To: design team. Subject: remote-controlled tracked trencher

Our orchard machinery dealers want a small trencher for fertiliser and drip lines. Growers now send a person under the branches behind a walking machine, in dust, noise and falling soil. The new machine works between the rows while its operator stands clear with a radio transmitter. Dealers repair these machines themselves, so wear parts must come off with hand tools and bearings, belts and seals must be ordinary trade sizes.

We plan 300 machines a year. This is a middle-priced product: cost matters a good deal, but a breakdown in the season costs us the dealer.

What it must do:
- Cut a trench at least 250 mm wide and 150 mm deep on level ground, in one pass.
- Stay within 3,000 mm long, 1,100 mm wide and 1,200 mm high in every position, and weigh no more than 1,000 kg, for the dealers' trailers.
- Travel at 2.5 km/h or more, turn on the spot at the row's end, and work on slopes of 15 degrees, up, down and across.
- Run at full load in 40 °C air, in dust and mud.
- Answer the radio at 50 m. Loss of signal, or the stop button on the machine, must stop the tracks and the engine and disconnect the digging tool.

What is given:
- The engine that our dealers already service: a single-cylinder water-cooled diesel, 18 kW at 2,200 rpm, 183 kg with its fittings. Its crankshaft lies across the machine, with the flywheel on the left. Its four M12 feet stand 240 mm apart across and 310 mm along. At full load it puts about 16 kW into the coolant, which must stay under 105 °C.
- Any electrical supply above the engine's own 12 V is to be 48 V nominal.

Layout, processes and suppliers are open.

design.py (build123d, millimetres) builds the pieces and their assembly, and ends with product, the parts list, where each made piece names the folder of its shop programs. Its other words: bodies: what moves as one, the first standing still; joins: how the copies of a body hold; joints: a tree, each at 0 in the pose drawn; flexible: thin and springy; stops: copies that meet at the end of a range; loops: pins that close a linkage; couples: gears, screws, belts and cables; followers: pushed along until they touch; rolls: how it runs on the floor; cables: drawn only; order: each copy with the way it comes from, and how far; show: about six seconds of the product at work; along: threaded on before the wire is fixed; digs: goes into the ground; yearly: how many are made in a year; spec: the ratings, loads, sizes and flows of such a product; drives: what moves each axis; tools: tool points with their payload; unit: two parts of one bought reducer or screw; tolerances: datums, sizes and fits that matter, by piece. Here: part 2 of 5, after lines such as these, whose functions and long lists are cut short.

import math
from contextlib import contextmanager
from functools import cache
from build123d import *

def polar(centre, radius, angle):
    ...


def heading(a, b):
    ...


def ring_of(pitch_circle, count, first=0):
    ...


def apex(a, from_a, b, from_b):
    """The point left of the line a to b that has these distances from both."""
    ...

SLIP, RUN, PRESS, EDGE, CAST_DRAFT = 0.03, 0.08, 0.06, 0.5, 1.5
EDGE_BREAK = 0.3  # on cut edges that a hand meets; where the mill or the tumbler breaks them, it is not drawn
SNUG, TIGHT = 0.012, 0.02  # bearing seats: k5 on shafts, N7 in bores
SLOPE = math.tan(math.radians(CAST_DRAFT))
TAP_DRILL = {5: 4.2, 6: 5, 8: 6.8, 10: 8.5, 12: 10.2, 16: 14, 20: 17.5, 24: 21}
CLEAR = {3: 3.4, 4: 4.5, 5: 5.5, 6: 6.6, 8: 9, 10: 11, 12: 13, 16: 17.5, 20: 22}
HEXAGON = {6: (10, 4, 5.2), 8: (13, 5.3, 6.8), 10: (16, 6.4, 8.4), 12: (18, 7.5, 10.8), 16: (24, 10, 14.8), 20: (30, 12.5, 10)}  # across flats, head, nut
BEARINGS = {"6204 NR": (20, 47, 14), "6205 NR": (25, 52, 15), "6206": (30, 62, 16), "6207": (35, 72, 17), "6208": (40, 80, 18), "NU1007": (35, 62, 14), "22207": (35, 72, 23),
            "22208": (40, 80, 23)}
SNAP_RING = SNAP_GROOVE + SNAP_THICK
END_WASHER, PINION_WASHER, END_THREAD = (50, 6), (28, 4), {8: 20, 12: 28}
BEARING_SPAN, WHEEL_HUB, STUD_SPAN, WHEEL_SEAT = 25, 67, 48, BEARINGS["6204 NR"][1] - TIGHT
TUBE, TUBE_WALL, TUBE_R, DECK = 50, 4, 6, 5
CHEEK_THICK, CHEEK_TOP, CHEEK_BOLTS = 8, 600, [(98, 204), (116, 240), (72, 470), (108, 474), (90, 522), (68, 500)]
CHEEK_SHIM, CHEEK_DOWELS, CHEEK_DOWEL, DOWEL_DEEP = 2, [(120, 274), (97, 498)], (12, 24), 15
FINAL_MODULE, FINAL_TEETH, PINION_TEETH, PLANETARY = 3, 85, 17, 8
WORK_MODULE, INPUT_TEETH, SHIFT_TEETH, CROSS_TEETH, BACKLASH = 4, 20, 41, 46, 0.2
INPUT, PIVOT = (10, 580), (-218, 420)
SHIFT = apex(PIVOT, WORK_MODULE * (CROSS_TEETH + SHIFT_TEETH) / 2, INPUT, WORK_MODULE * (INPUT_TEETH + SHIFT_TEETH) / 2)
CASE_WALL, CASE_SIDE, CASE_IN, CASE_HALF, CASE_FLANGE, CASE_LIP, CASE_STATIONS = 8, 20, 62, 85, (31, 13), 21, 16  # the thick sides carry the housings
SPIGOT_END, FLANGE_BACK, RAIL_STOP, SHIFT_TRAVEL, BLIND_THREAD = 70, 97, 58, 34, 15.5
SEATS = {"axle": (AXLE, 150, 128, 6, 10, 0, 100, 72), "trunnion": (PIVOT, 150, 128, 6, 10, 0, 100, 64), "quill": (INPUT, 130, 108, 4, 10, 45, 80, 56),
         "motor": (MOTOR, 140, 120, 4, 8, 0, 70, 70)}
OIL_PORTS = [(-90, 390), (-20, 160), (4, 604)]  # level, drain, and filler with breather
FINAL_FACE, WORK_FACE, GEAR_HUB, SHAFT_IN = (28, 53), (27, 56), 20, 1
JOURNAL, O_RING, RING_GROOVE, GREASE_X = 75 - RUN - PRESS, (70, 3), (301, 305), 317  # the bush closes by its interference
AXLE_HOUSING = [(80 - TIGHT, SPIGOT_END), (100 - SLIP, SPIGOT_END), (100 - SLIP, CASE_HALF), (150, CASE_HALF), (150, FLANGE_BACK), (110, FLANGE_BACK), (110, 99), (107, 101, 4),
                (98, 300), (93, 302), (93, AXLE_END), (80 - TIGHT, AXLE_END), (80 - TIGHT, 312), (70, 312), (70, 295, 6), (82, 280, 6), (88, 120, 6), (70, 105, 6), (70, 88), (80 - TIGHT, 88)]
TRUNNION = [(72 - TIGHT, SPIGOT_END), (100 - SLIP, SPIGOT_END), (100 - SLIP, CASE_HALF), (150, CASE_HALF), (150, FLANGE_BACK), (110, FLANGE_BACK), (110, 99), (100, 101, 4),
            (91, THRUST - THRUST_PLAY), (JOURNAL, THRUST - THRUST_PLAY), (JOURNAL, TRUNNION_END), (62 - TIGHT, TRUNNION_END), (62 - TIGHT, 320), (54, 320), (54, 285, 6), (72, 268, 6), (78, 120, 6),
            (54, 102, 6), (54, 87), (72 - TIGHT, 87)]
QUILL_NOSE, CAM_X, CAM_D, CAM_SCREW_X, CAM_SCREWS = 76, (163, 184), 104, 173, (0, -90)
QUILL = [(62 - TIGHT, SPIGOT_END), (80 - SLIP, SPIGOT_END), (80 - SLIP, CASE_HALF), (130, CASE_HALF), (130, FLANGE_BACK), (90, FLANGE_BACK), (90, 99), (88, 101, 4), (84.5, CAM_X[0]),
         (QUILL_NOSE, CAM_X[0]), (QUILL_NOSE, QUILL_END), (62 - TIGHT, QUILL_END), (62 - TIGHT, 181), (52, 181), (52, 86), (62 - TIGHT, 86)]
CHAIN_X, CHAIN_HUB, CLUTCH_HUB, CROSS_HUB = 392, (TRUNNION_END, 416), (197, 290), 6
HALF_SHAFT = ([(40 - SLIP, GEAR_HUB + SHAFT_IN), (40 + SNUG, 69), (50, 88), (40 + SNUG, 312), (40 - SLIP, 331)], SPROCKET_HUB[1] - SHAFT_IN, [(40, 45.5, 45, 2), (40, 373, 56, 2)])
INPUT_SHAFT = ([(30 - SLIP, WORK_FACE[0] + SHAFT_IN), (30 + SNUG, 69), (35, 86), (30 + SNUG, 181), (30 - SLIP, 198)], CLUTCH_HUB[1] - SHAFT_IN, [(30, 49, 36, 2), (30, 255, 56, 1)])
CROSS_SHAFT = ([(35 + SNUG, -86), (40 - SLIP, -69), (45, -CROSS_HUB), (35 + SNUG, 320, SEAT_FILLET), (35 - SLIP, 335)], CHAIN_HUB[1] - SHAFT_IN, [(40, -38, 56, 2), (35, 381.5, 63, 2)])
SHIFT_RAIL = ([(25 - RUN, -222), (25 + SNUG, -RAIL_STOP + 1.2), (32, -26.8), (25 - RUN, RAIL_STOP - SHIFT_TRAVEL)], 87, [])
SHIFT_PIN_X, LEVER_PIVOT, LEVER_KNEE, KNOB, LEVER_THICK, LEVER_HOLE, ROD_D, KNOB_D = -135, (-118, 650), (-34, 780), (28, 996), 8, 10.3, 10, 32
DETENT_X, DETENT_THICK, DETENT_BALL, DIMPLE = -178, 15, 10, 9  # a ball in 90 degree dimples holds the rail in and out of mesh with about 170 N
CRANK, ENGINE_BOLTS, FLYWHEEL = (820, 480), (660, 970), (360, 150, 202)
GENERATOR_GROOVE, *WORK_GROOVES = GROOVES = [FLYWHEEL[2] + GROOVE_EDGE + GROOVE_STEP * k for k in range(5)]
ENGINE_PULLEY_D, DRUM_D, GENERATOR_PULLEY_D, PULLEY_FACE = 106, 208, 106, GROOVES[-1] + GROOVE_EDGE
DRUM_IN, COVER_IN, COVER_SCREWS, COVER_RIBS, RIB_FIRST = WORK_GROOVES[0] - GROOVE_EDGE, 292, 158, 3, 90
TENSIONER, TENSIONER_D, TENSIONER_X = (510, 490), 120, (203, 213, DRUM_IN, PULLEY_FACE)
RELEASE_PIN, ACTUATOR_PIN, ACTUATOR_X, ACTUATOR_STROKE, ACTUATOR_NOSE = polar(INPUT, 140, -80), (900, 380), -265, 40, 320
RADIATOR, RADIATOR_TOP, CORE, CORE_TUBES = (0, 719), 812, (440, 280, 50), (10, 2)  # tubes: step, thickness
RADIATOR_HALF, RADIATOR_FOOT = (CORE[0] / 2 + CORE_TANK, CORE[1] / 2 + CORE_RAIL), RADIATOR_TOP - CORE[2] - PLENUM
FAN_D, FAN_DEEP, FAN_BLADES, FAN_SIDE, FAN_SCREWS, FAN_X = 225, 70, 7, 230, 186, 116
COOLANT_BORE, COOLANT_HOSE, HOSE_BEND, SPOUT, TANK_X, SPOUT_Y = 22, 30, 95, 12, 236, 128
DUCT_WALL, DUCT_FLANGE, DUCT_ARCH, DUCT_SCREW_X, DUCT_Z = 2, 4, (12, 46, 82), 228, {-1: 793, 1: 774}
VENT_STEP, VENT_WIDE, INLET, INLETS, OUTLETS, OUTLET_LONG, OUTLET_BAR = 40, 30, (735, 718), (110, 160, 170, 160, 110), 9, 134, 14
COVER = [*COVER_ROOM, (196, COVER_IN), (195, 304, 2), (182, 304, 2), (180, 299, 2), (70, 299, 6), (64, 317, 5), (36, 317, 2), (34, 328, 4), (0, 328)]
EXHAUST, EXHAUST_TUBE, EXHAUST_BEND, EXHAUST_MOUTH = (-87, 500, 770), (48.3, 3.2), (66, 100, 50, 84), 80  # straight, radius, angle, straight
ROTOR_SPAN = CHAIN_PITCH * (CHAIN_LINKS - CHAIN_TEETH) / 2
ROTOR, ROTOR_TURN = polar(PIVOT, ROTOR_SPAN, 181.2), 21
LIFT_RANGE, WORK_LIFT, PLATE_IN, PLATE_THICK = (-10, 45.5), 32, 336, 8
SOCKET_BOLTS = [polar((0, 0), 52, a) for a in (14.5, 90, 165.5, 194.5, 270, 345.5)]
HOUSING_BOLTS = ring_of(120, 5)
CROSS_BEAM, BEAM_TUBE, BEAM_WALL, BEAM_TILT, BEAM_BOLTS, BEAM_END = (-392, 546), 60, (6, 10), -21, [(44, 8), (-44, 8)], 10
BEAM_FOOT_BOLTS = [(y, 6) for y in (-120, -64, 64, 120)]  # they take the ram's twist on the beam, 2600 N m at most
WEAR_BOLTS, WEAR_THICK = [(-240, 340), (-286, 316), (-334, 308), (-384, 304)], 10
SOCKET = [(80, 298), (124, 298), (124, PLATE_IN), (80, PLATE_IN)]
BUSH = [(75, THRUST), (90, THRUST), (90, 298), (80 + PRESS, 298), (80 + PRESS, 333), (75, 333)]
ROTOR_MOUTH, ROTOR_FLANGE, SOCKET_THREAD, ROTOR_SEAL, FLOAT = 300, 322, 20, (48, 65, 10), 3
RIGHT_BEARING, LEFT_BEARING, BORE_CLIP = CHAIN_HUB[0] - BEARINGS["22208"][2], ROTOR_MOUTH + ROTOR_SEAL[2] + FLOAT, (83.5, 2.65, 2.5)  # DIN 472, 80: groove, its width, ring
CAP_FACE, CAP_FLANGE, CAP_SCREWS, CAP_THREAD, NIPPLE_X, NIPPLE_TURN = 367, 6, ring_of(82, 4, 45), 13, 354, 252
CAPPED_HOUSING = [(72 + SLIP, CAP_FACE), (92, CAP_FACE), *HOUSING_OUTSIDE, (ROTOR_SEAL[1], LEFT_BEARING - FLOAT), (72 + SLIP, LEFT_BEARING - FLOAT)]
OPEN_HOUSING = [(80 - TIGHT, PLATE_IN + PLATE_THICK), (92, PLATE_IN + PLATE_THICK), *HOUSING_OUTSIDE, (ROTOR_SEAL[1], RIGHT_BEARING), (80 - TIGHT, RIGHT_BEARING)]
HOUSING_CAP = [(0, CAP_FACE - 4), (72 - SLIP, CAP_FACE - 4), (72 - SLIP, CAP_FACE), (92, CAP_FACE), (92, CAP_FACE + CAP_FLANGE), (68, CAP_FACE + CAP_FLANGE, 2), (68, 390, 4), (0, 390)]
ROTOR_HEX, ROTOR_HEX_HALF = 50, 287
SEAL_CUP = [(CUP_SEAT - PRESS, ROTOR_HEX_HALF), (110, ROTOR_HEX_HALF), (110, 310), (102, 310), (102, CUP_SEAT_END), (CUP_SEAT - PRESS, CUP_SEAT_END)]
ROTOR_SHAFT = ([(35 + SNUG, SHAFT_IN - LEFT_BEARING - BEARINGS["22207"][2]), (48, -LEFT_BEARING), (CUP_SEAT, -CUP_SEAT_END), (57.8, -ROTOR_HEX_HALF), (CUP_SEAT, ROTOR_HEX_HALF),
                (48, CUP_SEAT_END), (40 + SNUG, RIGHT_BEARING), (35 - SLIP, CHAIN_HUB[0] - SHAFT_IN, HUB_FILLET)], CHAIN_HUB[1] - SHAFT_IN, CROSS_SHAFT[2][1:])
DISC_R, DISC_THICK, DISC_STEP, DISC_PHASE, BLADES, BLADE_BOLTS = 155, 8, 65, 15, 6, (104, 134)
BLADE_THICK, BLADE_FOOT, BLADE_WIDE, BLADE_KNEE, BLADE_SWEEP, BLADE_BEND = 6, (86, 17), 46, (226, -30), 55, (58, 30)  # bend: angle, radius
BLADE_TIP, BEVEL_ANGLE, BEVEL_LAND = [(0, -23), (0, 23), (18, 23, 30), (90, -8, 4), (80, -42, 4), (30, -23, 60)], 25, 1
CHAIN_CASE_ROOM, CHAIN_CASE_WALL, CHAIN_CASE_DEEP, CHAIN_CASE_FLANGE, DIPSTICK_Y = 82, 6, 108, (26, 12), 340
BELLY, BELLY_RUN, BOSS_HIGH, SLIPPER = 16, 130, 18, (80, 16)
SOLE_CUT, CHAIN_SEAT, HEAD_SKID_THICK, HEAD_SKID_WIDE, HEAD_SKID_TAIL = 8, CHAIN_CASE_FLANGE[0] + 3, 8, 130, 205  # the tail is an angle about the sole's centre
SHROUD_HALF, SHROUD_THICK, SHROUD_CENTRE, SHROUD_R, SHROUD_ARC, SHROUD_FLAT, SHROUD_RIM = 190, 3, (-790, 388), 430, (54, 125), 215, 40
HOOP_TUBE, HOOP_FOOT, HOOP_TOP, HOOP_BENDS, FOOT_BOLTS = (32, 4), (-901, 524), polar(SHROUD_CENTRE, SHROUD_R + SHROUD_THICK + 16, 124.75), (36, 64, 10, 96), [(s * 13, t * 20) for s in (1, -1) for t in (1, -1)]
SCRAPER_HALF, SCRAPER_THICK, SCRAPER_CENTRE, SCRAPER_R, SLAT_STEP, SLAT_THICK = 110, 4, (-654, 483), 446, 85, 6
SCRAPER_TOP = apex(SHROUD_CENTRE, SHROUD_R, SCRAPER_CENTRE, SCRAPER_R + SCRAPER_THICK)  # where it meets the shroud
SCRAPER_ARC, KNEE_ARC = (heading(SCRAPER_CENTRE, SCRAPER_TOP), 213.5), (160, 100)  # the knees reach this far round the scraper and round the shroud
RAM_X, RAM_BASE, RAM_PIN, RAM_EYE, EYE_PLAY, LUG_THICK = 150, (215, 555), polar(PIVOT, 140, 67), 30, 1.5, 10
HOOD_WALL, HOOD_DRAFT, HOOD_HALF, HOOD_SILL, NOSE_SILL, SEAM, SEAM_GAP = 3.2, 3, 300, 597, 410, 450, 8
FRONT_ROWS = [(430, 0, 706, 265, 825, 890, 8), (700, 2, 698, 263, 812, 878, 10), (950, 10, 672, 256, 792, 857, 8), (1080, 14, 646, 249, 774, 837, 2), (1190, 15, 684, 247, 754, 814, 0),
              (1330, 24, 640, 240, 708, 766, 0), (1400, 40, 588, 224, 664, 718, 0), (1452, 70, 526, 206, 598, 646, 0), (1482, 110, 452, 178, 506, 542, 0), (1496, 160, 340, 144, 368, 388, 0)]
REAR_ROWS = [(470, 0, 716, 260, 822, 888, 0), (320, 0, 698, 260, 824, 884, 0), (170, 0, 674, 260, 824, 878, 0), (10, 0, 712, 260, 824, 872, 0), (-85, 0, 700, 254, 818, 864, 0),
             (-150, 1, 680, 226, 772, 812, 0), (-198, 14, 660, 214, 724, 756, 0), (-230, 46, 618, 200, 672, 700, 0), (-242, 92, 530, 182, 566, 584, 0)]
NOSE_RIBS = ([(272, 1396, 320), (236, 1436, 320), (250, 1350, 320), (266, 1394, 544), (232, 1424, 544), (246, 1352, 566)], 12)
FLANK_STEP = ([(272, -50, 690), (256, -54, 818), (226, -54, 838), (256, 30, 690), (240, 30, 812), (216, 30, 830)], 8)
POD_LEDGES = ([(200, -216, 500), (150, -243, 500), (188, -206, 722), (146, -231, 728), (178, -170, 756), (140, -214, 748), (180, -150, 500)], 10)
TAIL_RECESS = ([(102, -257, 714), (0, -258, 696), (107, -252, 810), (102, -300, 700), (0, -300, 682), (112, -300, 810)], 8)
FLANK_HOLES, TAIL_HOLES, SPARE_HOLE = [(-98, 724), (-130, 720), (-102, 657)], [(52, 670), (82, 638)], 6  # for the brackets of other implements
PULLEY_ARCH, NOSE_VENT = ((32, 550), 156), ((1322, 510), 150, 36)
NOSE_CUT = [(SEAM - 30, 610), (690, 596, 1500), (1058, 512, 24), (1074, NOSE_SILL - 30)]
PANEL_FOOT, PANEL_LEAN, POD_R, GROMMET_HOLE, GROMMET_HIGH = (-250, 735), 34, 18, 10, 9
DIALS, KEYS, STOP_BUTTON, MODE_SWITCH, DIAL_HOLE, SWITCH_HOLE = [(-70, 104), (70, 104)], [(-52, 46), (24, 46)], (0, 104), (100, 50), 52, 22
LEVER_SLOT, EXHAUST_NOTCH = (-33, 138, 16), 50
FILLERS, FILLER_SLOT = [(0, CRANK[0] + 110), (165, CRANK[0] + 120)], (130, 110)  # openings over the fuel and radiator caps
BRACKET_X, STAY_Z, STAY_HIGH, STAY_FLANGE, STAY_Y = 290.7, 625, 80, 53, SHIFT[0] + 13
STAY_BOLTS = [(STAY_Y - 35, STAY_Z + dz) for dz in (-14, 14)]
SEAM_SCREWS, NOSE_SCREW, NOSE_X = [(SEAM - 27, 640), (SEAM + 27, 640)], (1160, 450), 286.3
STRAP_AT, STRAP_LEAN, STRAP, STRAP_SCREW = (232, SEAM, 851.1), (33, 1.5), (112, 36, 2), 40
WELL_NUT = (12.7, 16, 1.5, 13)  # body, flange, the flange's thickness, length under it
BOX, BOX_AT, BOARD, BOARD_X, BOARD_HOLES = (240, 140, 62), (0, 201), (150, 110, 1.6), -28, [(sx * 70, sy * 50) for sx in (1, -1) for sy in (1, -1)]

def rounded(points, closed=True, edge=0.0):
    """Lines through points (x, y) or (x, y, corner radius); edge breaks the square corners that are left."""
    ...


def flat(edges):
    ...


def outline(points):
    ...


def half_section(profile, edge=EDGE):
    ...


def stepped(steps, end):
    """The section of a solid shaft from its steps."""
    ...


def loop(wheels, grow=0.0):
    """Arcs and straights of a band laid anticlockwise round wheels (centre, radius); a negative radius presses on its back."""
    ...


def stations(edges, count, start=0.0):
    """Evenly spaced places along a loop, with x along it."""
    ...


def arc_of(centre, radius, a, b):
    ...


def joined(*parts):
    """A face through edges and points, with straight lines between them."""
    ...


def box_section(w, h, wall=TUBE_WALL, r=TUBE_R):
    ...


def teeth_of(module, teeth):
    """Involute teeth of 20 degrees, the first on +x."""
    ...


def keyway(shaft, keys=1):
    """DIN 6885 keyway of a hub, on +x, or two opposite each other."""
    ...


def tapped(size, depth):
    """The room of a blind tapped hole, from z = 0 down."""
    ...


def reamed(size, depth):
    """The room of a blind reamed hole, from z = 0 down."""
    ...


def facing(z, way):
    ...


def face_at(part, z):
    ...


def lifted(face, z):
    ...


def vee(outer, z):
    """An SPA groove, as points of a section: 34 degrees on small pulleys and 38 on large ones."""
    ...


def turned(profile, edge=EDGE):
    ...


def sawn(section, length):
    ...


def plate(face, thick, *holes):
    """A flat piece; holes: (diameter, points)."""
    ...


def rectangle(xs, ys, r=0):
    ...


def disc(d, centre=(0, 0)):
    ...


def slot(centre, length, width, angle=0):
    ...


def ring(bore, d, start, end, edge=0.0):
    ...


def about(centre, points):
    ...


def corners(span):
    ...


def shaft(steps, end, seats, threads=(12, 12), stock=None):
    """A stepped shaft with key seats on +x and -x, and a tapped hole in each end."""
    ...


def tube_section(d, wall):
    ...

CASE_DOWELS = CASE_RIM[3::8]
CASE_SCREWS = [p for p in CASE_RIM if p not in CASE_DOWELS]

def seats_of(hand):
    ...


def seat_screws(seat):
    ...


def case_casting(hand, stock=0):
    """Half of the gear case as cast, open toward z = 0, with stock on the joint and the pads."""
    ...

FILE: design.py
def case_half(hand):
    outside = facing(hand * CASE_HALF, hand).location
    on_pads = lambda points: [outside * Pos(x, hand * y) for x, y in points]
    with BuildPart() as part:
        add(case_casting(hand))
        for seat in seats_of(hand):
            with Locations(*on_pads([seat[0]])):
                Hole(seat[7] / 2, CASE_HALF - RAIL_STOP)
                Hole(seat[6] / 2, CASE_HALF - SPIGOT_END + 0.2)
            with Locations(*on_pads(seat_screws(seat))):
                add(tapped(seat[4], BLIND_THREAD), mode=Mode.SUBTRACT)
        with Locations(*on_pads(CHEEK_BOLTS + STAY_BOLTS)):
            add(tapped(10, BLIND_THREAD), mode=Mode.SUBTRACT)
        with Locations(*on_pads(CHEEK_DOWELS)):
            add(reamed(CHEEK_DOWEL[0], DOWEL_DEEP), mode=Mode.SUBTRACT)
        with Locations(*on_pads([SHIFT])):
            CounterBoreHole(12.5, 17.5, 7, CASE_HALF)
        with Locations(*CASE_DOWELS):
            Hole(5)
        with Locations(*CASE_SCREWS):
            Hole(4 if hand > 0 else CLEAR[8] / 2)
        if hand > 0:
            with Locations(*on_pads(OIL_PORTS)):
                Hole(8, CASE_HALF)
        else:
            for point in CASE_SCREWS:
                extrude(lifted(disc(16, point), 1 - CASE_FLANGE[1]), 3, dir=(0, 0, -1), mode=Mode.SUBTRACT)
    return part.part


@cache
def make_left_case():
    return case_half(-1)


@cache
def make_right_case():
    return case_half(1)


def flanged(profile, d, points):
    with BuildPart() as part:
        revolve(half_section(profile), Axis.Z)
        with Locations(*[(*p, profile[0][1]) for p in points]):
            Hole(d / 2)
    return part.part


def seat_holes(name):
    return ring_of(SEATS[name][2], SEATS[name][3], SEATS[name][5])


@cache
def make_axle_housing():
    return flanged(AXLE_HOUSING, CLEAR[10], seat_holes("axle"))


@cache
def make_trunnion():
    with BuildPart() as part:
        add(flanged(TRUNNION, CLEAR[10], seat_holes("trunnion")))
        add(ring(O_RING[0], JOURNAL + 1, *RING_GROOVE), mode=Mode.SUBTRACT)
    return part.part


def cam_screw_planes(diameter):
    return [Plane((*polar((0, 0), diameter / 2, angle), CAM_SCREW_X), z_dir=(*polar((0, 0), 1, angle), 0)) for angle in CAM_SCREWS]


@cache
def make_input_quill():
    with BuildPart() as part:
        add(flanged(QUILL, CLEAR[10], seat_holes("quill")))
        with Locations(*cam_screw_planes(QUILL_NOSE)):
            Hole(4, 16)
    return part.part


def gear_blank(module, teeth, bore, face, hub=None):
    """hub: its diameter and both ends."""
    tip = module * (teeth + 2)
    d, near, far = hub or (bore, *face)
    return [(bore, near), *([(d, near), (d, face[0])] if near < face[0] else []), (tip, face[0]), (tip, face[1]), *([(d, face[1]), (d, far)] if far > face[1] else []), (bore, far)]


# module, teeth, bore, face, hub, keys, and the face (-1 near, 1 far) at which the teeth are pointed.
# The shift gear never leaves the wide cross gear, so it has only the pinion to enter, and the pointed ends of both find the gaps.
FINAL_GEAR = (FINAL_MODULE, FINAL_TEETH, 40, FINAL_FACE, (60, GEAR_HUB, SPIGOT_END), 2, 0)
MOTOR_PINION = (FINAL_MODULE, PINION_TEETH, 22, (FINAL_FACE[0] - 2, FINAL_FACE[1] + 2), (38, FINAL_FACE[0] - 2, SPIGOT_END - 2), 1, 0)
INPUT_PINION = (WORK_MODULE, INPUT_TEETH, 30, WORK_FACE, (46, WORK_FACE[0], SPIGOT_END), 2, -1)
SHIFT_GEAR = (WORK_MODULE, SHIFT_TEETH, 52 - TIGHT, (26.8 + SNAP_RING, 56.8 - SNAP_RING), None, 0, 1)
CROSS_GEAR = (WORK_MODULE, CROSS_TEETH, 40, (CROSS_HUB, WORK_FACE[1]), (58, CROSS_HUB, SPIGOT_END), 2, 0)


def pointing(module, teeth):
    """The 90 degree V along each tooth gap that points the teeth: the radii that it runs between, and its depth."""
    tip = module * (teeth / 2 + 1)
    return tip - 2 * module, tip + 2 * module, round(math.pi * tip / teeth - 0.3, 1)


def gear(module, teeth, bore, face, hub, keys, pointed):
    with BuildPart() as part:
        revolve(half_section(gear_blank(module, teeth, bore, face, hub)), Axis.Z)
        with BuildSketch():
            Circle(module * teeth)
            add(teeth_of(module, teeth), mode=Mode.SUBTRACT)
            if keys:
                add(keyway(bore, keys))
        extrude(amount=CASE_HALF, mode=Mode.SUBTRACT)
        if pointed:
            near, far, deep = pointing(module, teeth)
            mouth = lifted(flat(loop([((near, 0), deep + 1), ((far, 0), deep + 1)])), face[pointed > 0] + pointed)
            groove = extrude(mouth, deep + EDGE, dir=(0, 0, -pointed), taper=45, mode=Mode.PRIVATE)
            with PolarLocations(0, teeth, 180 / teeth):
                add(groove, mode=Mode.SUBTRACT)
    return part.part


@cache
def make_final_gear():
    return gear(*FINAL_GEAR)


@cache
def make_motor_pinion():
    return gear(*MOTOR_PINION)


@cache
def make_input_pinion():
    return gear(*INPUT_PINION)


@cache
def make_shift_gear():
    return gear(*SHIFT_GEAR)


@cache
def make_cross_gear():
    return gear(*CROSS_GEAR)


@cache
def make_half_shaft():
    return shaft(*HALF_SHAFT)


@cache
def make_input_shaft():
    return shaft(*INPUT_SHAFT)


@cache
def make_cross_shaft():
    return shaft(*CROSS_SHAFT)


RAIL_GROOVE = (23.9, -RAIL_STOP - 0.1, -RAIL_STOP + 1.2)  # DIN 471, 25 x 1.2
DIMPLES, DIMPLE_TIP = (DETENT_X, DETENT_X - SHIFT_TRAVEL), 12.5 - DIMPLE / 2


def rail_profile():
    d, a, b = RAIL_GROOVE
    steps, end, _ = SHIFT_RAIL
    return stepped([steps[0], (d, a), *steps[1:]], end)


@cache
def make_shift_rail():
    with BuildPart() as part:
        revolve(half_section(rail_profile(), 0.3), Axis.Z)
        with Locations(Plane((0, 0, SHIFT_PIN_X), z_dir=(1, 0, 0))):
            Hole(5)
        with Locations(*[Plane((DIMPLE_TIP, 0, z), z_dir=(1, 0, 0)) for z in DIMPLES]):
            Cone(0, DIMPLE, DIMPLE, align=(Align.CENTER, Align.CENTER, Align.MIN), mode=Mode.SUBTRACT)
            Cylinder(2, 4, mode=Mode.SUBTRACT)
    return part.part


@cache
def make_end_washer():
    return plate(disc(END_WASHER[0]), END_WASHER[1], (CLEAR[12], [(0, 0)]))


@cache
def make_pinion_washer():
    return plate(disc(PINION_WASHER[0]), PINION_WASHER[1], (CLEAR[8], [(0, 0)]))


LEVER_TOE, LEVER_LEAN = (SHIFT_PIN_X, SHIFT[1]), heading(LEVER_KNEE, KNOB)


@cache
def make_shift_lever():
    """Its fork slides the shift rail."""
    down = heading(LEVER_PIVOT, LEVER_TOE)
    with BuildPart() as part:
        with BuildSketch():
            add(flat(loop([(LEVER_PIVOT, 20), (polar(LEVER_TOE, 4, down), 15)])))
            add(flat(loop([(LEVER_PIVOT, 20), (polar(LEVER_KNEE, 6, LEVER_LEAN - 90), 12), (polar(LEVER_KNEE, 36, LEVER_LEAN), 10)])))
            with Locations(polar(LEVER_TOE, 14, down)):
                SlotCenterToCenter(36, LEVER_HOLE, rotation=down, mode=Mode.SUBTRACT)
            with Locations(LEVER_PIVOT):
                Circle(LEVER_HOLE / 2, mode=Mode.SUBTRACT)
        extrude(amount=LEVER_THICK)
    return part.part


LEVER_ROD, ROD_Y = math.dist(LEVER_KNEE, KNOB) + 12, STAY_Y + LEVER_THICK + ROD_D / 2


@cache
def make_lever_rod():
    return turned(stepped([(ROD_D, 0)], LEVER_ROD))


# ---------------------------------------------------------------- pulleys and clutch

ENGINE_PULLEY = [(20, FLYWHEEL[2]), (ENGINE_PULLEY_D, FLYWHEEL[2]), *[p for z in GROOVES for p in vee(ENGINE_PULLEY_D, z)], (ENGINE_PULLEY_D, PULLEY_FACE), (64, PULLEY_FACE),
                 (64, FLYWHEEL[2] + 14), (20, FLYWHEEL[2] + 14)]
PULLEY_SCREWS = ring_of(44, 4, 45)
CLUTCH_DRUM = [(138, DRUM_IN), (DRUM_D, DRUM_IN), *[p for z in WORK_GROOVES for p in vee(DRUM_D, z)], (DRUM_D, COVER_IN), (138, COVER_IN)]
DRUM_SCREWS = ring_of(COVER_SCREWS, 6, 0)
ROLLER_MIDDLE = (TENSIONER_X[2] + TENSIONER_X[3]) / 2
ROLLER_RIM, ROLLER_WEB = TENSIONER_D - 14, BEARINGS["6204 NR"][2] - SNAP_RING
TENSIONER_ROLLER = [(ROLLER_RIM, TENSIONER_X[2]), (TENSIONER_D, TENSIONER_X[2]), (TENSIONER_D, TENSIONER_X[3]), (ROLLER_RIM, TENSIONER_X[3]), (ROLLER_RIM, ROLLER_MIDDLE + ROLLER_WEB),
                    (WHEEL_SEAT, ROLLER_MIDDLE + ROLLER_WEB), (WHEEL_SEAT, ROLLER_MIDDLE - ROLLER_WEB), (ROLLER_RIM, ROLLER_MIDDLE - ROLLER_WEB)]
TENSIONER_AXLE = ([(16, TENSIONER_X[0] - 24), (28, TENSIONER_X[1]), (20 + SNUG, ROLLER_MIDDLE - 14)], ROLLER_MIDDLE + 13, [])


@cache
def make_engine_pulley():
    return flanged(ENGINE_PULLEY, CLEAR[8], PULLEY_SCREWS)


@cache
def make_clutch_drum():
    return flanged(CLUTCH_DRUM, CLEAR[8], DRUM_SCREWS)


def cover_ribs():
    with BuildPart() as part:
        with BuildSketch(Plane.XY.offset(296)):
            with PolarLocations(52, COVER_RIBS, RIB_FIRST):
                SlotOverall(64, 16)
        extrude(amount=15, taper=8)
        fillet(part.edges().group_by(Axis.Z)[-1], 2)
    return part.part


COVER_WINDOWS = ring_of(112, COVER_RIBS, 30)


@cache
def make_clutch_cover():
    with BuildPart() as part:
        revolve(half_section(COVER), Axis.Z)
        add(cover_ribs() - turned([(0, COVER_IN), (60, COVER_IN), (56, 312), (0, 312)]))
        with Locations(*[(*p, COVER_IN) for p in COVER_WINDOWS]):
            Hole(10)
        with Locations(*[(*p, 300) for p in DRUM_SCREWS]):
            CounterBoreHole(CLEAR[8] / 2, 8, 2)
    return part.part


@cache
def make_tensioner_roller():
    return turned(TENSIONER_ROLLER)


@cache
def make_tensioner_axle():
    return shaft(*TENSIONER_AXLE, threads=(0, 8))


ROD_EYE, ROD_IN = 43, 18
CLUTCH_ROD = math.dist(ACTUATOR_PIN, RELEASE_PIN) - ACTUATOR_NOSE - ROD_EYE + 2 * ROD_IN


@cache
def make_clutch_rod():
    return turned(stepped([(10, 0)], CLUTCH_ROD))


CLEVIS_PIN = [(0, -4), (16, -4), (16, 0), (10 - RUN, 0), (10 - RUN, 24.3), (8, 24.3), (8, 25.35), (10 - RUN, 25.35), (10 - RUN, 28), (0, 28)]


@cache
def make_clevis_pin():
    return turned(CLEVIS_PIN, 0.3)


def exhaust_path():
    rise, radius, angle, run = EXHAUST_BEND
    lead = radius * math.tan(math.radians(angle / 2))
    return [Plane.XZ * e for e in rounded([(0, 0), (0, rise + lead, radius), polar((0, rise + lead), lead + run, 90 + angle)], closed=False)]


def tube_along(path, d, wall):
    return Plane(path[0] @ 0, z_dir=path[0] % 0) * tube_section(d, wall)


@cache
def make_exhaust_pipe():
    path = exhaust_path()
    with BuildPart() as part:
        sweep(tube_along(path, *EXHAUST_TUBE), Wire(path))
        split(bisect_by=Plane.YZ.offset(-EXHAUST_MOUTH))
        chamfer(part.faces().filter_by(Plane.YZ).edges(), 0.2)
    return part.part


EXHAUST_BOLTS, EXHAUST_FLANGE = [(0, 42), (0, -42)], 8


@cache
def make_exhaust_flange():
    face = flat(loop([((0, 0), 33), (EXHAUST_BOLTS[0], 13), ((0, 0), 33), (EXHAUST_BOLTS[1], 13)]))
    return plate(face, EXHAUST_FLANGE, (42, [(0, 0)]), (CLEAR[8], EXHAUST_BOLTS))


DUCT_HOLES, RADIATOR_HOLES = [(-DUCT_SCREW_X, 0), (DUCT_SCREW_X, 0)], corners((2 * RADIATOR_HALF[0] - 20, CORE[1] / 2))
FANS, FAN_HOLES = {"fan": (-FAN_X, 0), "second fan": (FAN_X, 0)}, corners((FAN_SCREWS, FAN_SCREWS))
FAN_BOLTS = [p for centre in FANS.values() for p in about(centre, FAN_HOLES)]


@cache
def make_air_duct():
    """One wall behind the core and one ahead of it lead the hot air to the roof's slots."""
    (side, shoulder, crest), half = DUCT_ARCH, RADIATOR_HALF[0]
    arch = Edge.make_three_point_arc((CORE[0] / 2, shoulder), (0, crest), (-CORE[0] / 2, shoulder))
    return plate(joined(arch, *rounded([(-half, side), (-half, -10, 4), (half, -10, 4), (half, side)], closed=False)), DUCT_WALL, (CLEAR[6], DUCT_HOLES))


@cache
def make_duct_flange():
    """Carries both fans and shuts the plenum under the core; its corners are cut away for the hoses."""
    quarter = [(RADIATOR_HALF[0], SPOUT_Y - 16, 4), (TANK_X - 16, SPOUT_Y - 16, 10), (TANK_X - 16, CORE[1] / 2, 4)]
    half = quarter + [(-x, y, r) for x, y, r in quarter[::-1]]
    return plate(outline(half + [(-x, -y, r) for x, y, r in half]), DUCT_FLANGE, (FAN_D - 8, FANS.values()), (CLEAR[6], RADIATOR_HOLES), (5, FAN_BOLTS))


# ---------------------------------------------------------------- trenching head

def turned_by(centre, angle, points):
    return [polar(centre, math.hypot(*p), angle + heading((0, 0), p)) for p in points]


HOOP_LEAN = heading(HOOP_FOOT, HOOP_TOP)
PLATE_BOLTS = about(PIVOT, SOCKET_BOLTS) + about(ROTOR, HOUSING_BOLTS) + turned_by(HOOP_FOOT, HOOP_LEAN, FOOT_BOLTS)
CHAIN_ROOM = [(centre, CHAIN_CASE_ROOM) for centre in ((0, 0), (-ROTOR_SPAN, 0), (BELLY_RUN - ROTOR_SPAN, -BELLY), (-BELLY_RUN, -BELLY))]
CHAIN_TILT = heading(ROTOR, PIVOT)
CHAIN_CASE_SCREWS = [tuple(place.position)[:2] for place in stations(loop(CHAIN_ROOM, 17), 14, 54)]
# The sole is lowest in the working pose, and runs out into the flat of the belly
SOLE_DOWN, SOLE_END = 270 - WORK_LIFT - CHAIN_TILT, 270 - heading((0, 0), (BELLY_RUN, BELLY))
SOLE_RISE = SOLE_CUT / (1 - math.cos(math.radians(SOLE_END - SOLE_DOWN)))
SOLE_CENTRE, SOLE_R = polar((-ROTOR_SPAN, 0), -SOLE_RISE, SOLE_DOWN), CHAIN_CASE_ROOM + SOLE_RISE - SOLE_CUT


def chain_rim(grow):
    """The outline of the chain case's flange and its seat."""
    edges, (rotor, r) = loop(CHAIN_ROOM, grow), CHAIN_ROOM[1]
    heel = apex(rotor, r + grow, SOLE_CENTRE, SOLE_R + grow)
    sole = arc_of(SOLE_CENTRE, SOLE_R + grow, heading(SOLE_CENTRE, heel) % 360, SOLE_END)
    return joined(*edges[:2], arc_of(rotor, r + grow, 90, heading(rotor, heel) % 360), sole, *edges[4:])


@cache
def make_left_plate():
    face = outline([(-439, 600, 10), (-975, 598, 12), (-907, 458, 20), (-850, 444, 10), (-858, 350, 60), (-640, 290, 400), (-400, 278, 500), (-180, 312, 150), (-122, 398, 84), (-146, 492, 84)])
    return plate(face, PLATE_THICK, (CLEAR[10], PLATE_BOLTS + WEAR_BOLTS + turned_by(CROSS_BEAM, BEAM_TILT, BEAM_BOLTS)), (92.3, [ROTOR]))


HEAD_SKID_CENTRE, HEAD_SKID_R, HEAD_SKID_ARC = *turned_by(PIVOT, CHAIN_TILT, [SOLE_CENTRE]), SOLE_R + CHAIN_SEAT, (HEAD_SKID_TAIL, SOLE_END + CHAIN_TILT)
HEAD_SKID_FLAT = math.hypot(BELLY_RUN, BELLY) - SOLE_RISE * math.sin(math.radians(SOLE_END - SOLE_DOWN))

@cache
def make_right_plate():
    """Wider than the left one, to seat the chain case and carry its skid."""
    with BuildSketch() as sketch:
        add(Pos(*PIVOT) * Rot(0, 0, CHAIN_TILT) * chain_rim(CHAIN_SEAT))
        add(outline([(-250, 480), (-250, 572, 16), (-439, 600, 60), (-975, 598, 12), (-907, 458, 20), (-850, 440)]))
    return plate(sketch.face(), PLATE_THICK, (CLEAR[10], PLATE_BOLTS), (CLEAR[12], about(CROSS_BEAM, BEAM_FOOT_BOLTS)), (92.3, [ROTOR]), (56, [PIVOT]),
                 (8, turned_by(PIVOT, CHAIN_TILT, CHAIN_CASE_SCREWS)))


def skid_line(radius):
    """From the tail, under the chain case's sole, and up the flat."""
    end = polar(HEAD_SKID_CENTRE, radius, HEAD_SKID_ARC[1])
    return [arc_of(HEAD_SKID_CENTRE, radius, *HEAD_SKID_ARC), Edge.make_line(end, polar(end, HEAD_SKID_FLAT, HEAD_SKID_ARC[1] + 90))]


@cache
def make_head_skid():
    with BuildPart() as part:
        extrude(joined(*skid_line(HEAD_SKID_R), *backward(skid_line(HEAD_SKID_R + HEAD_SKID_THICK))), HEAD_SKID_WIDE / 2, both=True)
    return part.part


@cache
def make_wear_strip():
    face = outline([(-226, 350, 8), (-240, 360, 8), (-290, 336, 60), (-402, 322, 8), (-402, 286, 8), (-282, 297, 80), (-220, 329, 8)])
    return plate(face, WEAR_THICK, (10, WEAR_BOLTS))


GREASE_WAY, GREASE_THREAD = Plane((SOCKET[1][0] / 2, 0, GREASE_X), z_dir=(1, 0, 0)), 9


@cache
def make_pivot_socket():
    with BuildPart() as part:
        revolve(half_section(SOCKET), Axis.Z)
        with Locations(*[(*p, PLATE_IN) for p in SOCKET_BOLTS]):
            add(tapped(10, SOCKET_THREAD), mode=Mode.SUBTRACT)
        with Locations(GREASE_WAY):
            CounterBoreHole(TAP_DRILL[6] / 2, 3, GREASE_THREAD, 26)
    return part.part


@cache
def make_pivot_bush():
    with BuildPart() as part:
        revolve(half_section(BUSH), Axis.Z)
        with Locations(GREASE_WAY):
            Hole(TAP_DRILL[6] / 2, 30)
    return part.part


NIPPLE_WAY = Plane(Rot(0, 0, NIPPLE_TURN) * Plane((CAPPED_HOUSING[1][0] / 2, 0, NIPPLE_X), z_dir=(1, 0, 0)).location)


@cache
def make_capped_housing():
    with BuildPart() as part:
        add(flanged(CAPPED_HOUSING, 10, HOUSING_BOLTS))
        with Locations(*[(*p, CAP_FACE) for p in CAP_SCREWS]):
            add(tapped(5, CAP_THREAD), mode=Mode.SUBTRACT)
        with Locations(NIPPLE_WAY):
            Hole(3, 14)
    return part.part


@cache
def make_housing_cap():
    return flanged(HOUSING_CAP, CLEAR[5], CAP_SCREWS)


@cache
def make_open_housing():
    with BuildPart() as part:
        add(flanged(OPEN_HOUSING, 10, HOUSING_BOLTS))
        add(ring(70, BORE_CLIP[0], CHAIN_HUB[0], CHAIN_HUB[0] + BORE_CLIP[1]), mode=Mode.SUBTRACT)
    return part.part


@cache
def make_seal_cup():
    return turned(SEAL_CUP)


def hexagon(across):
    return outline(ring_of(across / math.cos(math.radians(30)), 6))


@cache
def make_rotor_shaft():
    return shaft(*ROTOR_SHAFT, stock=hexagon(ROTOR_HEX))


def disc_blank():
    face = Face(Wire.make_circle(DISC_R), [hexagon(ROTOR_HEX + 0.3).outer_wire()])
    return plate(face, DISC_THICK, (CLEAR[12], [p for r in BLADE_BOLTS for p in ring_of(2 * r, BLADES, DISC_PHASE)]))


@cache
def make_cutter_disc():
    with BuildPart() as part:
        add(disc_blank())
        chamfer(part.edges().sort_by(SortBy.LENGTH)[-2:], EDGE_BREAK)
    return part.part


def blade_root():
    """The flat part of a blade, up to its bend, about the rotor's centre."""
    heel, half = BLADE_FOOT
    sweep_back = math.radians(BLADE_SWEEP)
    outer, inner = (polar(BLADE_KNEE, side * BLADE_WIDE / 2, 90 - BLADE_SWEEP) for side in (1, -1))
    knees = [(p[0] - (v - p[1]) / math.tan(sweep_back), v, (v - p[1]) / (1 - math.cos(sweep_back))) for p, v in ((outer, half), (inner, -half))]
    return [(heel, -half, 6), knees[1], inner, outer, knees[0], (heel, half, 6)]


def blade_tip_plane():
    """The underside of the bent tip; x runs out along it."""
    angle, radius = BLADE_BEND
    reach = radius + BLADE_THICK
    return Plane(Pos(*BLADE_KNEE) * Rot(0, 0, -BLADE_SWEEP) * Pos(0, 0, reach) * Rot(0, -angle, 0) * Pos(0, 0, -reach))


def bevel_lines():
    """The ground edges, as a plane and two points in it with the steel to their left."""
    (x, y, r), middle = blade_root()[4], 90 - BLADE_SWEEP / 2
    crown = polar((x - r * math.tan(math.radians(BLADE_SWEEP / 2)), y - r), r, middle)
    tip, knee = BLADE_TIP[3][:2], BLADE_TIP[2][:2]
    return [(Plane.XY, polar(crown, 50, middle - 90), polar(crown, 50, middle + 90)), (blade_tip_plane(), polar(tip, 20, heading(knee, tip)), polar(knee, 40, heading(tip, knee)))]


def blade(hand):
    angle, radius = BLADE_BEND
    knee = Plane(Pos(*BLADE_KNEE) * Rot(0, 0, -BLADE_SWEEP))
    rise = BLADE_THICK - BEVEL_LAND
    run = rise / math.tan(math.radians(BEVEL_ANGLE))
    with BuildPart() as part:
        extrude(outline(blade_root()), BLADE_THICK)
        revolve(knee * Plane.YZ.location * rectangle((-BLADE_WIDE / 2, BLADE_WIDE / 2), (0, BLADE_THICK)), Axis(knee.origin + (0, 0, radius + BLADE_THICK), -knee.y_dir), angle)
        extrude(blade_tip_plane() * outline(BLADE_TIP), BLADE_THICK)
        for plane, a, b in bevel_lines():
            across = plane * Pos(*a) * Rot(0, 0, heading(a, b)) * Plane.YZ.location
            extrude(across * outline([(-run / 5, 1.2 * rise), (2 * run, -rise), (-run / 5, -rise)]), math.dist(a, b), mode=Mode.SUBTRACT)
        with Locations(*[(r, 0) for r in BLADE_BOLTS]):
            Hole(CLEAR[12] / 2)
        if hand < 0:
            mirror(about=Plane.XY.offset(BLADE_THICK / 2), mode=Mode.REPLACE)
    return part.part


@cache
def make_left_blade():
    return blade(1)


@cache
def make_right_blade():
    return blade(-1)


# Bosses of the chain case, opposite each other so that a vise grips them: the middle of the machined face, the way that it looks, and the thread
DIPSTICK_BOSS, SLIPPER_BOSS = (-DIPSTICK_Y, CHAIN_CASE_ROOM + BOSS_HIGH, CHAIN_CASE_DEEP - 15), (-DIPSTICK_Y, -CHAIN_CASE_ROOM - BELLY - BOSS_HIGH, CHAIN_X - PLATE_IN - PLATE_THICK)
CHAIN_BOSSES = [(DIPSTICK_BOSS, 1, 16), (SLIPPER_BOSS, -1, 12)]


def chain_case_room(stock=0):
    with BuildPart() as part:
        extrude(lifted(flat(loop(CHAIN_ROOM, stock * SLOPE)), -stock), CHAIN_CASE_DEEP + stock, taper=CAST_DRAFT)
        fillet(part.edges().group_by(Axis.Z)[-1], 5)
    return part.part


def chain_case_casting(stock=0):
    with BuildPart() as part:
        extrude(lifted(flat(loop(CHAIN_ROOM, CHAIN_CASE_WALL + stock * SLOPE)), -stock), CHAIN_CASE_DEEP + CHAIN_CASE_WALL + stock, taper=CAST_DRAFT)
        fillet(part.edges().group_by(Axis.Z)[-1], 10)
        extrude(lifted(chain_rim(CHAIN_CASE_FLANGE[0] + stock * SLOPE), -stock), CHAIN_CASE_FLANGE[1] + stock, taper=CAST_DRAFT)
        fillet(face_at(part, CHAIN_CASE_FLANGE[1]).inner_wires()[0].edges(), 2.5)
        for (x, y, _), way, _ in CHAIN_BOSSES:
            extrude(lifted(rectangle((x - 20, x + 20), sorted((y - way * (BOSS_HIGH + 4), y + way * 4)), 4), 2), CHAIN_CASE_DEEP + 2, taper=CAST_DRAFT)
        add(chain_case_room(stock), mode=Mode.SUBTRACT)
    return part.part


@cache
def make_chain_case():
    with BuildPart() as part:
        add(chain_case_casting())
        with Locations(*CHAIN_CASE_SCREWS):
            Hole(CLEAR[8] / 2)
        for point in CHAIN_CASE_SCREWS:
            extrude(lifted(disc(16, point), CHAIN_CASE_FLANGE[1] - 1), 3, mode=Mode.SUBTRACT)
        for point, way, size in CHAIN_BOSSES:
            with Locations(Plane(point, z_dir=(0, way, 0)).offset(6)):
                CounterBoreHole(size / 2, 13, 6, BOSS_HIGH + 12)
    return part.part


CHAIN_SLIPPER = [(12, 0), (SLIPPER[0] - 2 * EDGE, 0), (SLIPPER[0], EDGE), (SLIPPER[0], SLIPPER[1] - 4), (SLIPPER[0] - 20, SLIPPER[1]), (12, SLIPPER[1])]


@cache
def make_chain_slipper():
    """Runs in the oil under the chain's slack side; its screw takes up the wear."""
    return turned(CHAIN_SLIPPER, 0)


@cache
def make_cross_beam():
    return sawn(box_section(BEAM_TUBE, BEAM_TUBE, *BEAM_WALL), 2 * (PLATE_IN - BEAM_END))


@cache
def make_beam_end():
    return plate(rectangle((-60, 60), (-36, 36), 10), BEAM_END, (10, BEAM_BOLTS))


@cache
def make_beam_foot():
    """The beam's end on the ram's side, notched for the tip of one of the chain case's screws."""
    rear, *_, front = BEAM_FOOT_BOLTS
    y, z = min(turned_by(PIVOT, CHAIN_TILT, CHAIN_CASE_SCREWS), key=lambda screw: math.dist(screw, CROSS_BEAM))
    face = flat(loop([(front, 17), ((0, 0), 45), (rear, 17), ((0, 0), 45)])) - slot((y - CROSS_BEAM[0], z - CROSS_BEAM[1] - 6), 24, 12, 90)
    return plate(face, BEAM_END, (CLEAR[12], BEAM_FOOT_BOLTS))


@cache
def make_lift_lug():
    """Drawn about the cross beam, which lies in its notch."""
    pin = polar((0, 0), math.dist(CROSS_BEAM, RAM_PIN), heading(CROSS_BEAM, RAM_PIN) - BEAM_TILT)
    with BuildPart() as part:
        with BuildSketch():
            add(flat(loop([((10, 0), 50), (pin, 27)])))
            add(rectangle((-60, BEAM_TUBE / 2), (-BEAM_TUBE / 2, BEAM_TUBE / 2), BEAM_WALL[1]), mode=Mode.SUBTRACT)
            add(rectangle((-60, -8), (-60, 60)), mode=Mode.SUBTRACT)
        extrude(amount=LUG_THICK)
        with Locations(pin):
            Hole(12.5)
    return part.part


LIFT_PIN = ([(35, -6), (25 - RUN, 0)], RAM_EYE + 2 * (EYE_PLAY + LUG_THICK) + 0.5, [])


@cache
def make_lift_pin():
    return shaft(*LIFT_PIN, threads=(0, 12))


def shroud_line(radius):
    """From the front edge, up the flat and over the roll."""
    start = polar(SHROUD_CENTRE, radius, SHROUD_ARC[0])
    return [Edge.make_line(polar(start, SHROUD_FLAT, SHROUD_ARC[0] - 90), start), arc_of(SHROUD_CENTRE, radius, *SHROUD_ARC)]


def backward(edges):
    return [e.reversed() for e in edges[::-1]]


@cache
def make_shroud():
    with BuildPart() as part:
        extrude(joined(*shroud_line(SHROUD_R), *backward(shroud_line(SHROUD_R + SHROUD_THICK))), SHROUD_HALF, both=True)
        cut_edges = part.faces().sort_by(SortBy.AREA)[:4].edges()
        chamfer([edge for edge in cut_edges if edge.length > 2 * SHROUD_THICK], EDGE_BREAK)
    return part.part


def shroud_cheek_outline():
    """A rim under the shroud's edge, with a foot on the cross beam."""
    foot = turned_by(CROSS_BEAM, BEAM_TILT, [(-20, BEAM_TUBE / 2), (20, BEAM_TUBE / 2)])
    return joined(*shroud_line(SHROUD_R), arc_of(SHROUD_CENTRE, SHROUD_R - SHROUD_RIM, SHROUD_ARC[1], SHROUD_ARC[0]), *foot)


@cache
def make_shroud_cheek():
    with BuildPart() as part:
        extrude(shroud_cheek_outline(), DECK)
        chamfer(part.faces().filter_by(Plane.XY).edges(), EDGE_BREAK)
    return part.part


@cache
def make_shroud_rib():
    r = SHROUD_R + SHROUD_THICK
    crest = Edge.make_three_point_arc(polar(SHROUD_CENTRE, r + 4, 119), polar(SHROUD_CENTRE, r + 15, 101), polar(SHROUD_CENTRE, r + 4, 78))
    return plate(joined(arc_of(SHROUD_CENTRE, r, 78, 119), crest), DECK)


HOOP_X = PLATE_IN - BEAM_END - HOOP_TUBE[0] / 2


def hoop_points():
    """The hoop's centre line in its own plane: up both legs, which lean in, to the cross bar."""
    start, straight, lean, radius = HOOP_BENDS
    top, knee = math.dist(HOOP_FOOT, HOOP_TOP), start + straight
    leg = [(HOOP_X, start), (HOOP_X, knee, radius), (HOOP_X - (top - knee) * math.tan(math.radians(lean)), top, radius)]
    return leg + [(-p[0], *p[1:]) for p in leg[::-1]]


@cache
def make_guard_hoop():
    path = rounded(hoop_points(), closed=False)
    with BuildPart() as part:
        sweep(tube_along(path, *HOOP_TUBE), Wire(path))
    return part.part


@cache
def make_hoop_foot():
    return plate(outline([(-28, -33, 8), (26, -33, 20), (84, -20, 8), (84, 20, 8), (26, 33, 20), (-28, 33, 8)]), BEAM_END, (CLEAR[10], FOOT_BOLTS))


@cache
def make_scraper():
    with BuildPart() as part:
        extrude(joined(arc_of(SCRAPER_CENTRE, SCRAPER_R, *SCRAPER_ARC), arc_of(SCRAPER_CENTRE, SCRAPER_R + SCRAPER_THICK, *SCRAPER_ARC[::-1])), SCRAPER_HALF, both=True)
    return part.part


@cache
def make_rear_slat():
    """Its top is welded under the shroud and round the hoop."""
    r, rim = SCRAPER_R + SCRAPER_THICK, polar(SHROUD_CENTRE, SHROUD_R + SHROUD_THICK + 1, SHROUD_ARC[1])
    with BuildPart() as part:
        with BuildSketch():
            add(joined(arc_of(SCRAPER_CENTRE, r, SCRAPER_ARC[0] + 1, 209), Edge.make_three_point_arc(polar(SCRAPER_CENTRE, r + 5, 209), (-1158, 500), (-1062, 756)), rim,
                       arc_of(SHROUD_CENTRE, SHROUD_R, SHROUD_ARC[1], heading(SHROUD_CENTRE, SCRAPER_TOP) + 1)))
            add(disc(HOOP_TUBE[0], HOOP_TOP), mode=Mode.SUBTRACT)
        extrude(amount=SLAT_THICK)
    return part.part


@cache
def make_scraper_knee():
    """Stands in line with a slat, inside the corner of scraper and shroud, and carries the scraper's drag into the shroud."""
    under_shroud = arc_of(SHROUD_CENTRE, SHROUD_R, KNEE_ARC[1], heading(SHROUD_CENTRE, SCRAPER_TOP) - 2)
    on_scraper = arc_of(SCRAPER_CENTRE, SCRAPER_R, SCRAPER_ARC[0], KNEE_ARC[0])
    return plate(joined(under_shroud, on_scraper, polar(SCRAPER_CENTRE, SCRAPER_R - 8, KNEE_ARC[0]), polar(SHROUD_CENTRE, SHROUD_R - 8, KNEE_ARC[1])), SLAT_THICK)


# ---------------------------------------------------------------- hoods

def even(rows, count):
    """Rows at even steps, on curves that pass through the given ones and never overshoot them."""
    steps = [math.hypot(b[0] - a[0], max(abs(v - u) for u, v in zip(a[1:], b[1:]))) for a, b in zip(rows, rows[1:])]
    rates = [[(v - u) / h for u, v in zip(a, b)] for a, b, h in zip(rows, rows[1:], steps)]
    slopes = [rates[0], *([2 * p * q / (p + q) if p * q > 0 else 0 for p, q in zip(a, b)] for a, b in zip(rates, rates[1:])), rates[-1]]
    out = []
    for i in range(count):
        s, k = i * sum(steps) / (count - 1), 0
        while k < len(steps) - 1 and s > steps[k]:
            s, k = s - steps[k], k + 1
        t, h = s / steps[k], steps[k]
        out.append([(1 + 2 * t) * (1 - t) ** 2 * a + t * (1 - t) ** 2 * h * p + t * t * (3 - 2 * t) * b + t * t * (t - 1) * h * q
                    for a, b, p, q in zip(rows[k], rows[k + 1], slopes[k], slopes[k + 1])])
    return out


def skirt(z):
    return HOOD_HALF - (z - HOOD_SILL) * math.tan(math.radians(HOOD_DRAFT))


def hood_corners(y, drawn_in, belt, wide, shoulder, crown, ledge, foot):
    """Half a section: skirt, belt line, its step, shoulder, its ledge, eave and crown, with the points between them where the blends meet."""
    side, rise = skirt(belt) - drawn_in, (crown - shoulder) / 12
    low, line, step, edge, lip, eave = (Vector(x, y, z) for x, z in ((skirt(foot) - drawn_in, foot), (side, belt), (side - 0.7 * (side - wide), belt + 0.24 * (shoulder - belt)),
                                                                     (wide, shoulder), (wide - 2.5 - ledge, shoulder + rise - 0.4 * ledge), (0.82 * wide, crown)))
    return [low, line + (low - line) * 0.05, line, line + (step - line) * 0.35, step, step + (edge - step) * 0.9, edge, (edge + lip) / 2, lip, lip + (eave - lip) * 0.12, eave,
            Vector(0, y, crown)]


def hood_loft(rows, foot, inset):
    """The hood's solid through its rows, inset by a wall or not."""
    cage = [hood_corners(*row, foot) for row in even(rows, 24)]
    way, sections = math.copysign(1, rows[-1][0] - rows[0][0]), []
    for i, row in enumerate(cage):
        before, after, half, edges = cage[max(i - 1, 0)], cage[min(i + 1, len(cage) - 1)], [], []
        for j, corner in enumerate(row):
            a, b = ((row[k + 1] - row[k]).cross((after[j] - before[j]) * way).normalized() for k in (max(j - 1, 0), min(j, len(row) - 2)))
            half.append(corner + (a + b) * (inset / (1 + a.dot(b))))
        if i in (0, len(cage) - 1):
            half = [Vector(p.X, half[-1].Y, p.Z) for p in half]
        for hand in (1, -1):
            side = [Vector(hand * p.X, p.Y, p.Z) for p in half]
            edges += [Edge.make_line(*side[:2]), *(Edge.make_bezier(*(side[k] for k in blend)) for blend in ((1, 2, 3), (3, 4, 4, 5), (5, 6, 7), (7, 8, 9), (9, 10, 11)))]
        sections.append(Wire([*edges, Edge.make_line(half[0], side[0])]))
    return Solid.make_loft(sections)


PANEL = Plane((0, *PANEL_FOOT), x_dir=(1, 0, 0), z_dir=(0, -math.cos(math.radians(PANEL_LEAN)), math.sin(math.radians(PANEL_LEAN))))


POD = ([PANEL.from_local_coords((128, 0, -POD_R)), PANEL.from_local_coords((108, 138, -POD_R)), (104, -112, 860), (100, -10, 826), (140, -246, 500), (215, -190, 500),
        (186, -176, 722), (168, -100, 826), (200, -10, 500)], POD_R)  # the raised panel at the hood's tail


def faceted(half, radius, inset):
    """A symmetric core, grown by its edge radius."""
    core = ConvexPolyhedron([(hand * x, y, z) for x, y, z in half for hand in (1, -1)], mode=Mode.PRIVATE)
    return core.solid().offset_3d([], radius - inset, kind=Kind.ARC)


def front_body(inset):
    return hood_loft(FRONT_ROWS, 300 - inset, inset) + faceted(*NOSE_RIBS, inset)


def rear_body(inset):
    return hood_loft(REAR_ROWS, 480 - inset, inset) + faceted(*POD, inset) + faceted(*POD_LEDGES, inset) + faceted(*FLANK_STEP, inset) - faceted(*TAIL_RECESS, -inset)


def flank(hand):
    """The plane in which a side is trimmed: parallel to the other skirt, with points as in side view."""
    lean = math.radians(HOOD_DRAFT)
    return Plane(Plane((hand * HOOD_HALF, 0, HOOD_SILL), x_dir=(0, 1, 0), z_dir=(math.cos(lean), 0, -hand * math.sin(lean))).location * Pos(0, -HOOD_SILL))


def nose_cut():
    return outline([*NOSE_CUT, (NOSE_CUT[0][0], NOSE_CUT[-1][1])])


def roof_windows():
    return [slot((EXHAUST[0] - 8, EXHAUST[1] - 40), 80 + 2 * EXHAUST_NOTCH, 2 * EXHAUST_NOTCH, 90), *[slot(centre, *FILLER_SLOT, 90) for centre in FILLERS]]


def air_inlets():
    return [slot((INLET[0] + VENT_STEP * (k - 2), INLET[1]), high, VENT_WIDE, 90) for k, high in enumerate(INLETS)]


def air_outlets():
    middles = [(VENT_STEP * (k - OUTLETS // 2), row * (OUTLET_LONG + OUTLET_BAR) / 2) for row in (-1, 1) for k in range(OUTLETS)]
    return [slot(middle, OUTLET_LONG, VENT_WIDE, 90) for middle in about(RADIATOR, middles)]


def lever_slot():
    return slot((LEVER_SLOT[0], ROD_Y), *LEVER_SLOT[1:])


def strap_seat(hand, way=0):
    """On the eave, with x forward: the strap's middle, or its screw in the front hood (1) or the rear one (-1)."""
    (x, y, z), (outward, forward) = STRAP_AT, STRAP_LEAN
    return Pos(hand * x, y, z) * Rot(0, hand * outward, 0) * Rot(-forward, 0, 90) * Pos(way * STRAP_SCREW, 0)


FRONT_SCREWS, REAR_SCREWS = [SEAM_SCREWS[1], NOSE_SCREW], [SEAM_SCREWS[0], (STAY_BOLTS[0][0], STAY_Z)]
PANEL_HOLES = [(DIAL_HOLE, p) for p in DIALS] + [(SWITCH_HOLE, p) for p in (*KEYS, STOP_BUTTON, MODE_SWITCH)]


@cache
def make_front_hood():
    with BuildPart() as part:
        with Locations((0, SEAM + SEAM_GAP / 2, NOSE_SILL)):
            Box(800, 1200, 600, align=(Align.CENTER, Align.MIN, Align.MIN))
        add(front_body(0), mode=Mode.INTERSECT)
        add(front_body(HOOD_WALL), mode=Mode.SUBTRACT)
        for hand in (1, -1):
            for window in (nose_cut(), slot(*NOSE_VENT, 90)):
                extrude(flank(hand) * window, 60, both=True, mode=Mode.SUBTRACT)
        for window in air_inlets():
            extrude(flank(1) * window, 60, both=True, mode=Mode.SUBTRACT)
        extrude([lifted(window, RADIATOR_TOP) for window in roof_windows() + air_outlets()], 90, mode=Mode.SUBTRACT)
        with Locations(*[Plane((0, y, z), z_dir=(1, 0, 0)) for y, z in FRONT_SCREWS]):
            Hole(GROMMET_HOLE / 2)
        with Locations(strap_seat(1, 1), strap_seat(-1, 1)):
            Cylinder(WELL_NUT[0] / 2, 20, mode=Mode.SUBTRACT)
    return part.part


@cache
def make_rear_hood():
    with BuildPart() as part:
        with Locations((0, SEAM - SEAM_GAP / 2, HOOD_SILL)):
            Box(800, 800, 400, align=(Align.CENTER, Align.MAX, Align.MIN))
        add(rear_body(0), mode=Mode.INTERSECT)
        add(rear_body(HOOD_WALL), mode=Mode.SUBTRACT)
        extrude(flank(-1) * disc(2 * PULLEY_ARCH[1], PULLEY_ARCH[0]), 60, both=True, mode=Mode.SUBTRACT)
        extrude(lifted(lever_slot(), 830), 70, mode=Mode.SUBTRACT)
        for d, point in PANEL_HOLES:
            extrude(PANEL * disc(d, point), 6, both=True, mode=Mode.SUBTRACT)
        with Locations(*[Plane((0, y, z), z_dir=(1, 0, 0)) for y, z in REAR_SCREWS]):
            Hole(GROMMET_HOLE / 2)
        with Locations(*[Plane((0, y, z), z_dir=(1, 0, 0)) for y, z in FLANK_HOLES], *[Plane((hand * x, 0, z), z_dir=(0, 1, 0)) for x, z in TAIL_HOLES for hand in (1, -1)]):
            Hole(SPARE_HOLE / 2)
        with Locations(strap_seat(1, -1), strap_seat(-1, -1)):
            Cylinder(WELL_NUT[0] / 2, 20, mode=Mode.SUBTRACT)
    return part.part


@cache
def make_seam_strap():
    long, wide, thick = STRAP
    return plate(rectangle((-long / 2, long / 2), (-wide / 2, wide / 2), 6), thick, (CLEAR[6], [(-STRAP_SCREW, 0), (STRAP_SCREW, 0)]))


@cache
def make_relay_board():
    return plate(rectangle((-BOARD[0] / 2, BOARD[0] / 2), (-BOARD[1] / 2, BOARD[1] / 2)), BOARD[2], (3.2, BOARD_HOLES))


# ---------------------------------------------------------------- standard parts

CAP_HEAD, PAN_HEAD, NYLON_RING = {5: 8.5, 6: 10, 8: 13, 10: 16}, {3: (5.6, 2.4), 4: (8, 3.1)}, {6: 1.8, 8: 2.4, 10: 3, 12: 3.6, 16: 4.8}
WASHERS = {8: (8.4, 16, 1.6), 10: (10.5, 20, 2), 12: (13, 24, 2.5), 16: (17, 30, 3)}


def shank(size, length):
    return [(0, -length), (size - 2 * min(0.6, 0.12 * size), -length), (size, min(0.6, 0.12 * size) - length), (size, 0)]


def hex_body(across, high, bore=0):
    bevel = 0.062 * across
    with BuildPart() as part:
        revolve(half_section([(bore, 0), (across, 0), (1.16 * across, bevel), (1.16 * across, high - bevel), (across, high), (bore, high)], 0), Axis.Z)
        extrude(hexagon(across), high, mode=Mode.INTERSECT)
    return part.part


@cache
def make_bolt(size, length):
    with BuildPart() as part:
        revolve(half_section([*shank(size, length), (0, 0)], 0), Axis.Z)
        add(hex_body(*HEXAGON[size][:2]))
    return part.part


def socket_screw(size, length, head, key, deep):
    with BuildPart() as part:
        revolve(half_section([*shank(size, length), *head, (0, head[-1][1])], 0), Axis.Z)
        extrude(lifted(hexagon(key), head[-1][1]), -deep, mode=Mode.SUBTRACT)
    return part.part


@cache
def make_cap_screw(size, length):
    d = CAP_HEAD[size]
    return socket_screw(size, length, [(d, 0), (d, 0.9 * size), (0.89 * d, size)], {5: 4, 6: 5, 8: 6, 10: 8}[size], 0.55 * size)


@cache
def make_button_screw(length):
    return socket_screw(6, length, [(10.5, 0), (10.5, 0.5), (9.5, 1.4), (7.4, 2.6), (5, 3.3)], 4, 2)


@cache
def make_pan_screw(size, length):
    d, high = PAN_HEAD[size]
    with BuildPart() as part:
        revolve(half_section([*shank(size, length), (d, 0), (d, 0.45 * high), (0.6 * d, high), (0, high)], 0), Axis.Z)
        with Locations((0, 0, high)), PolarLocations(0, 2, 0, 180):
            Box(0.5 * d, 0.12 * d, 1.2 * high, mode=Mode.SUBTRACT)
    return part.part


@cache
def make_stud(size, length):
    return turned([*shank(size, length), (0, 0)], 0)


@cache
def make_nut(size):
    return hex_body(HEXAGON[size][0], HEXAGON[size][2], size)
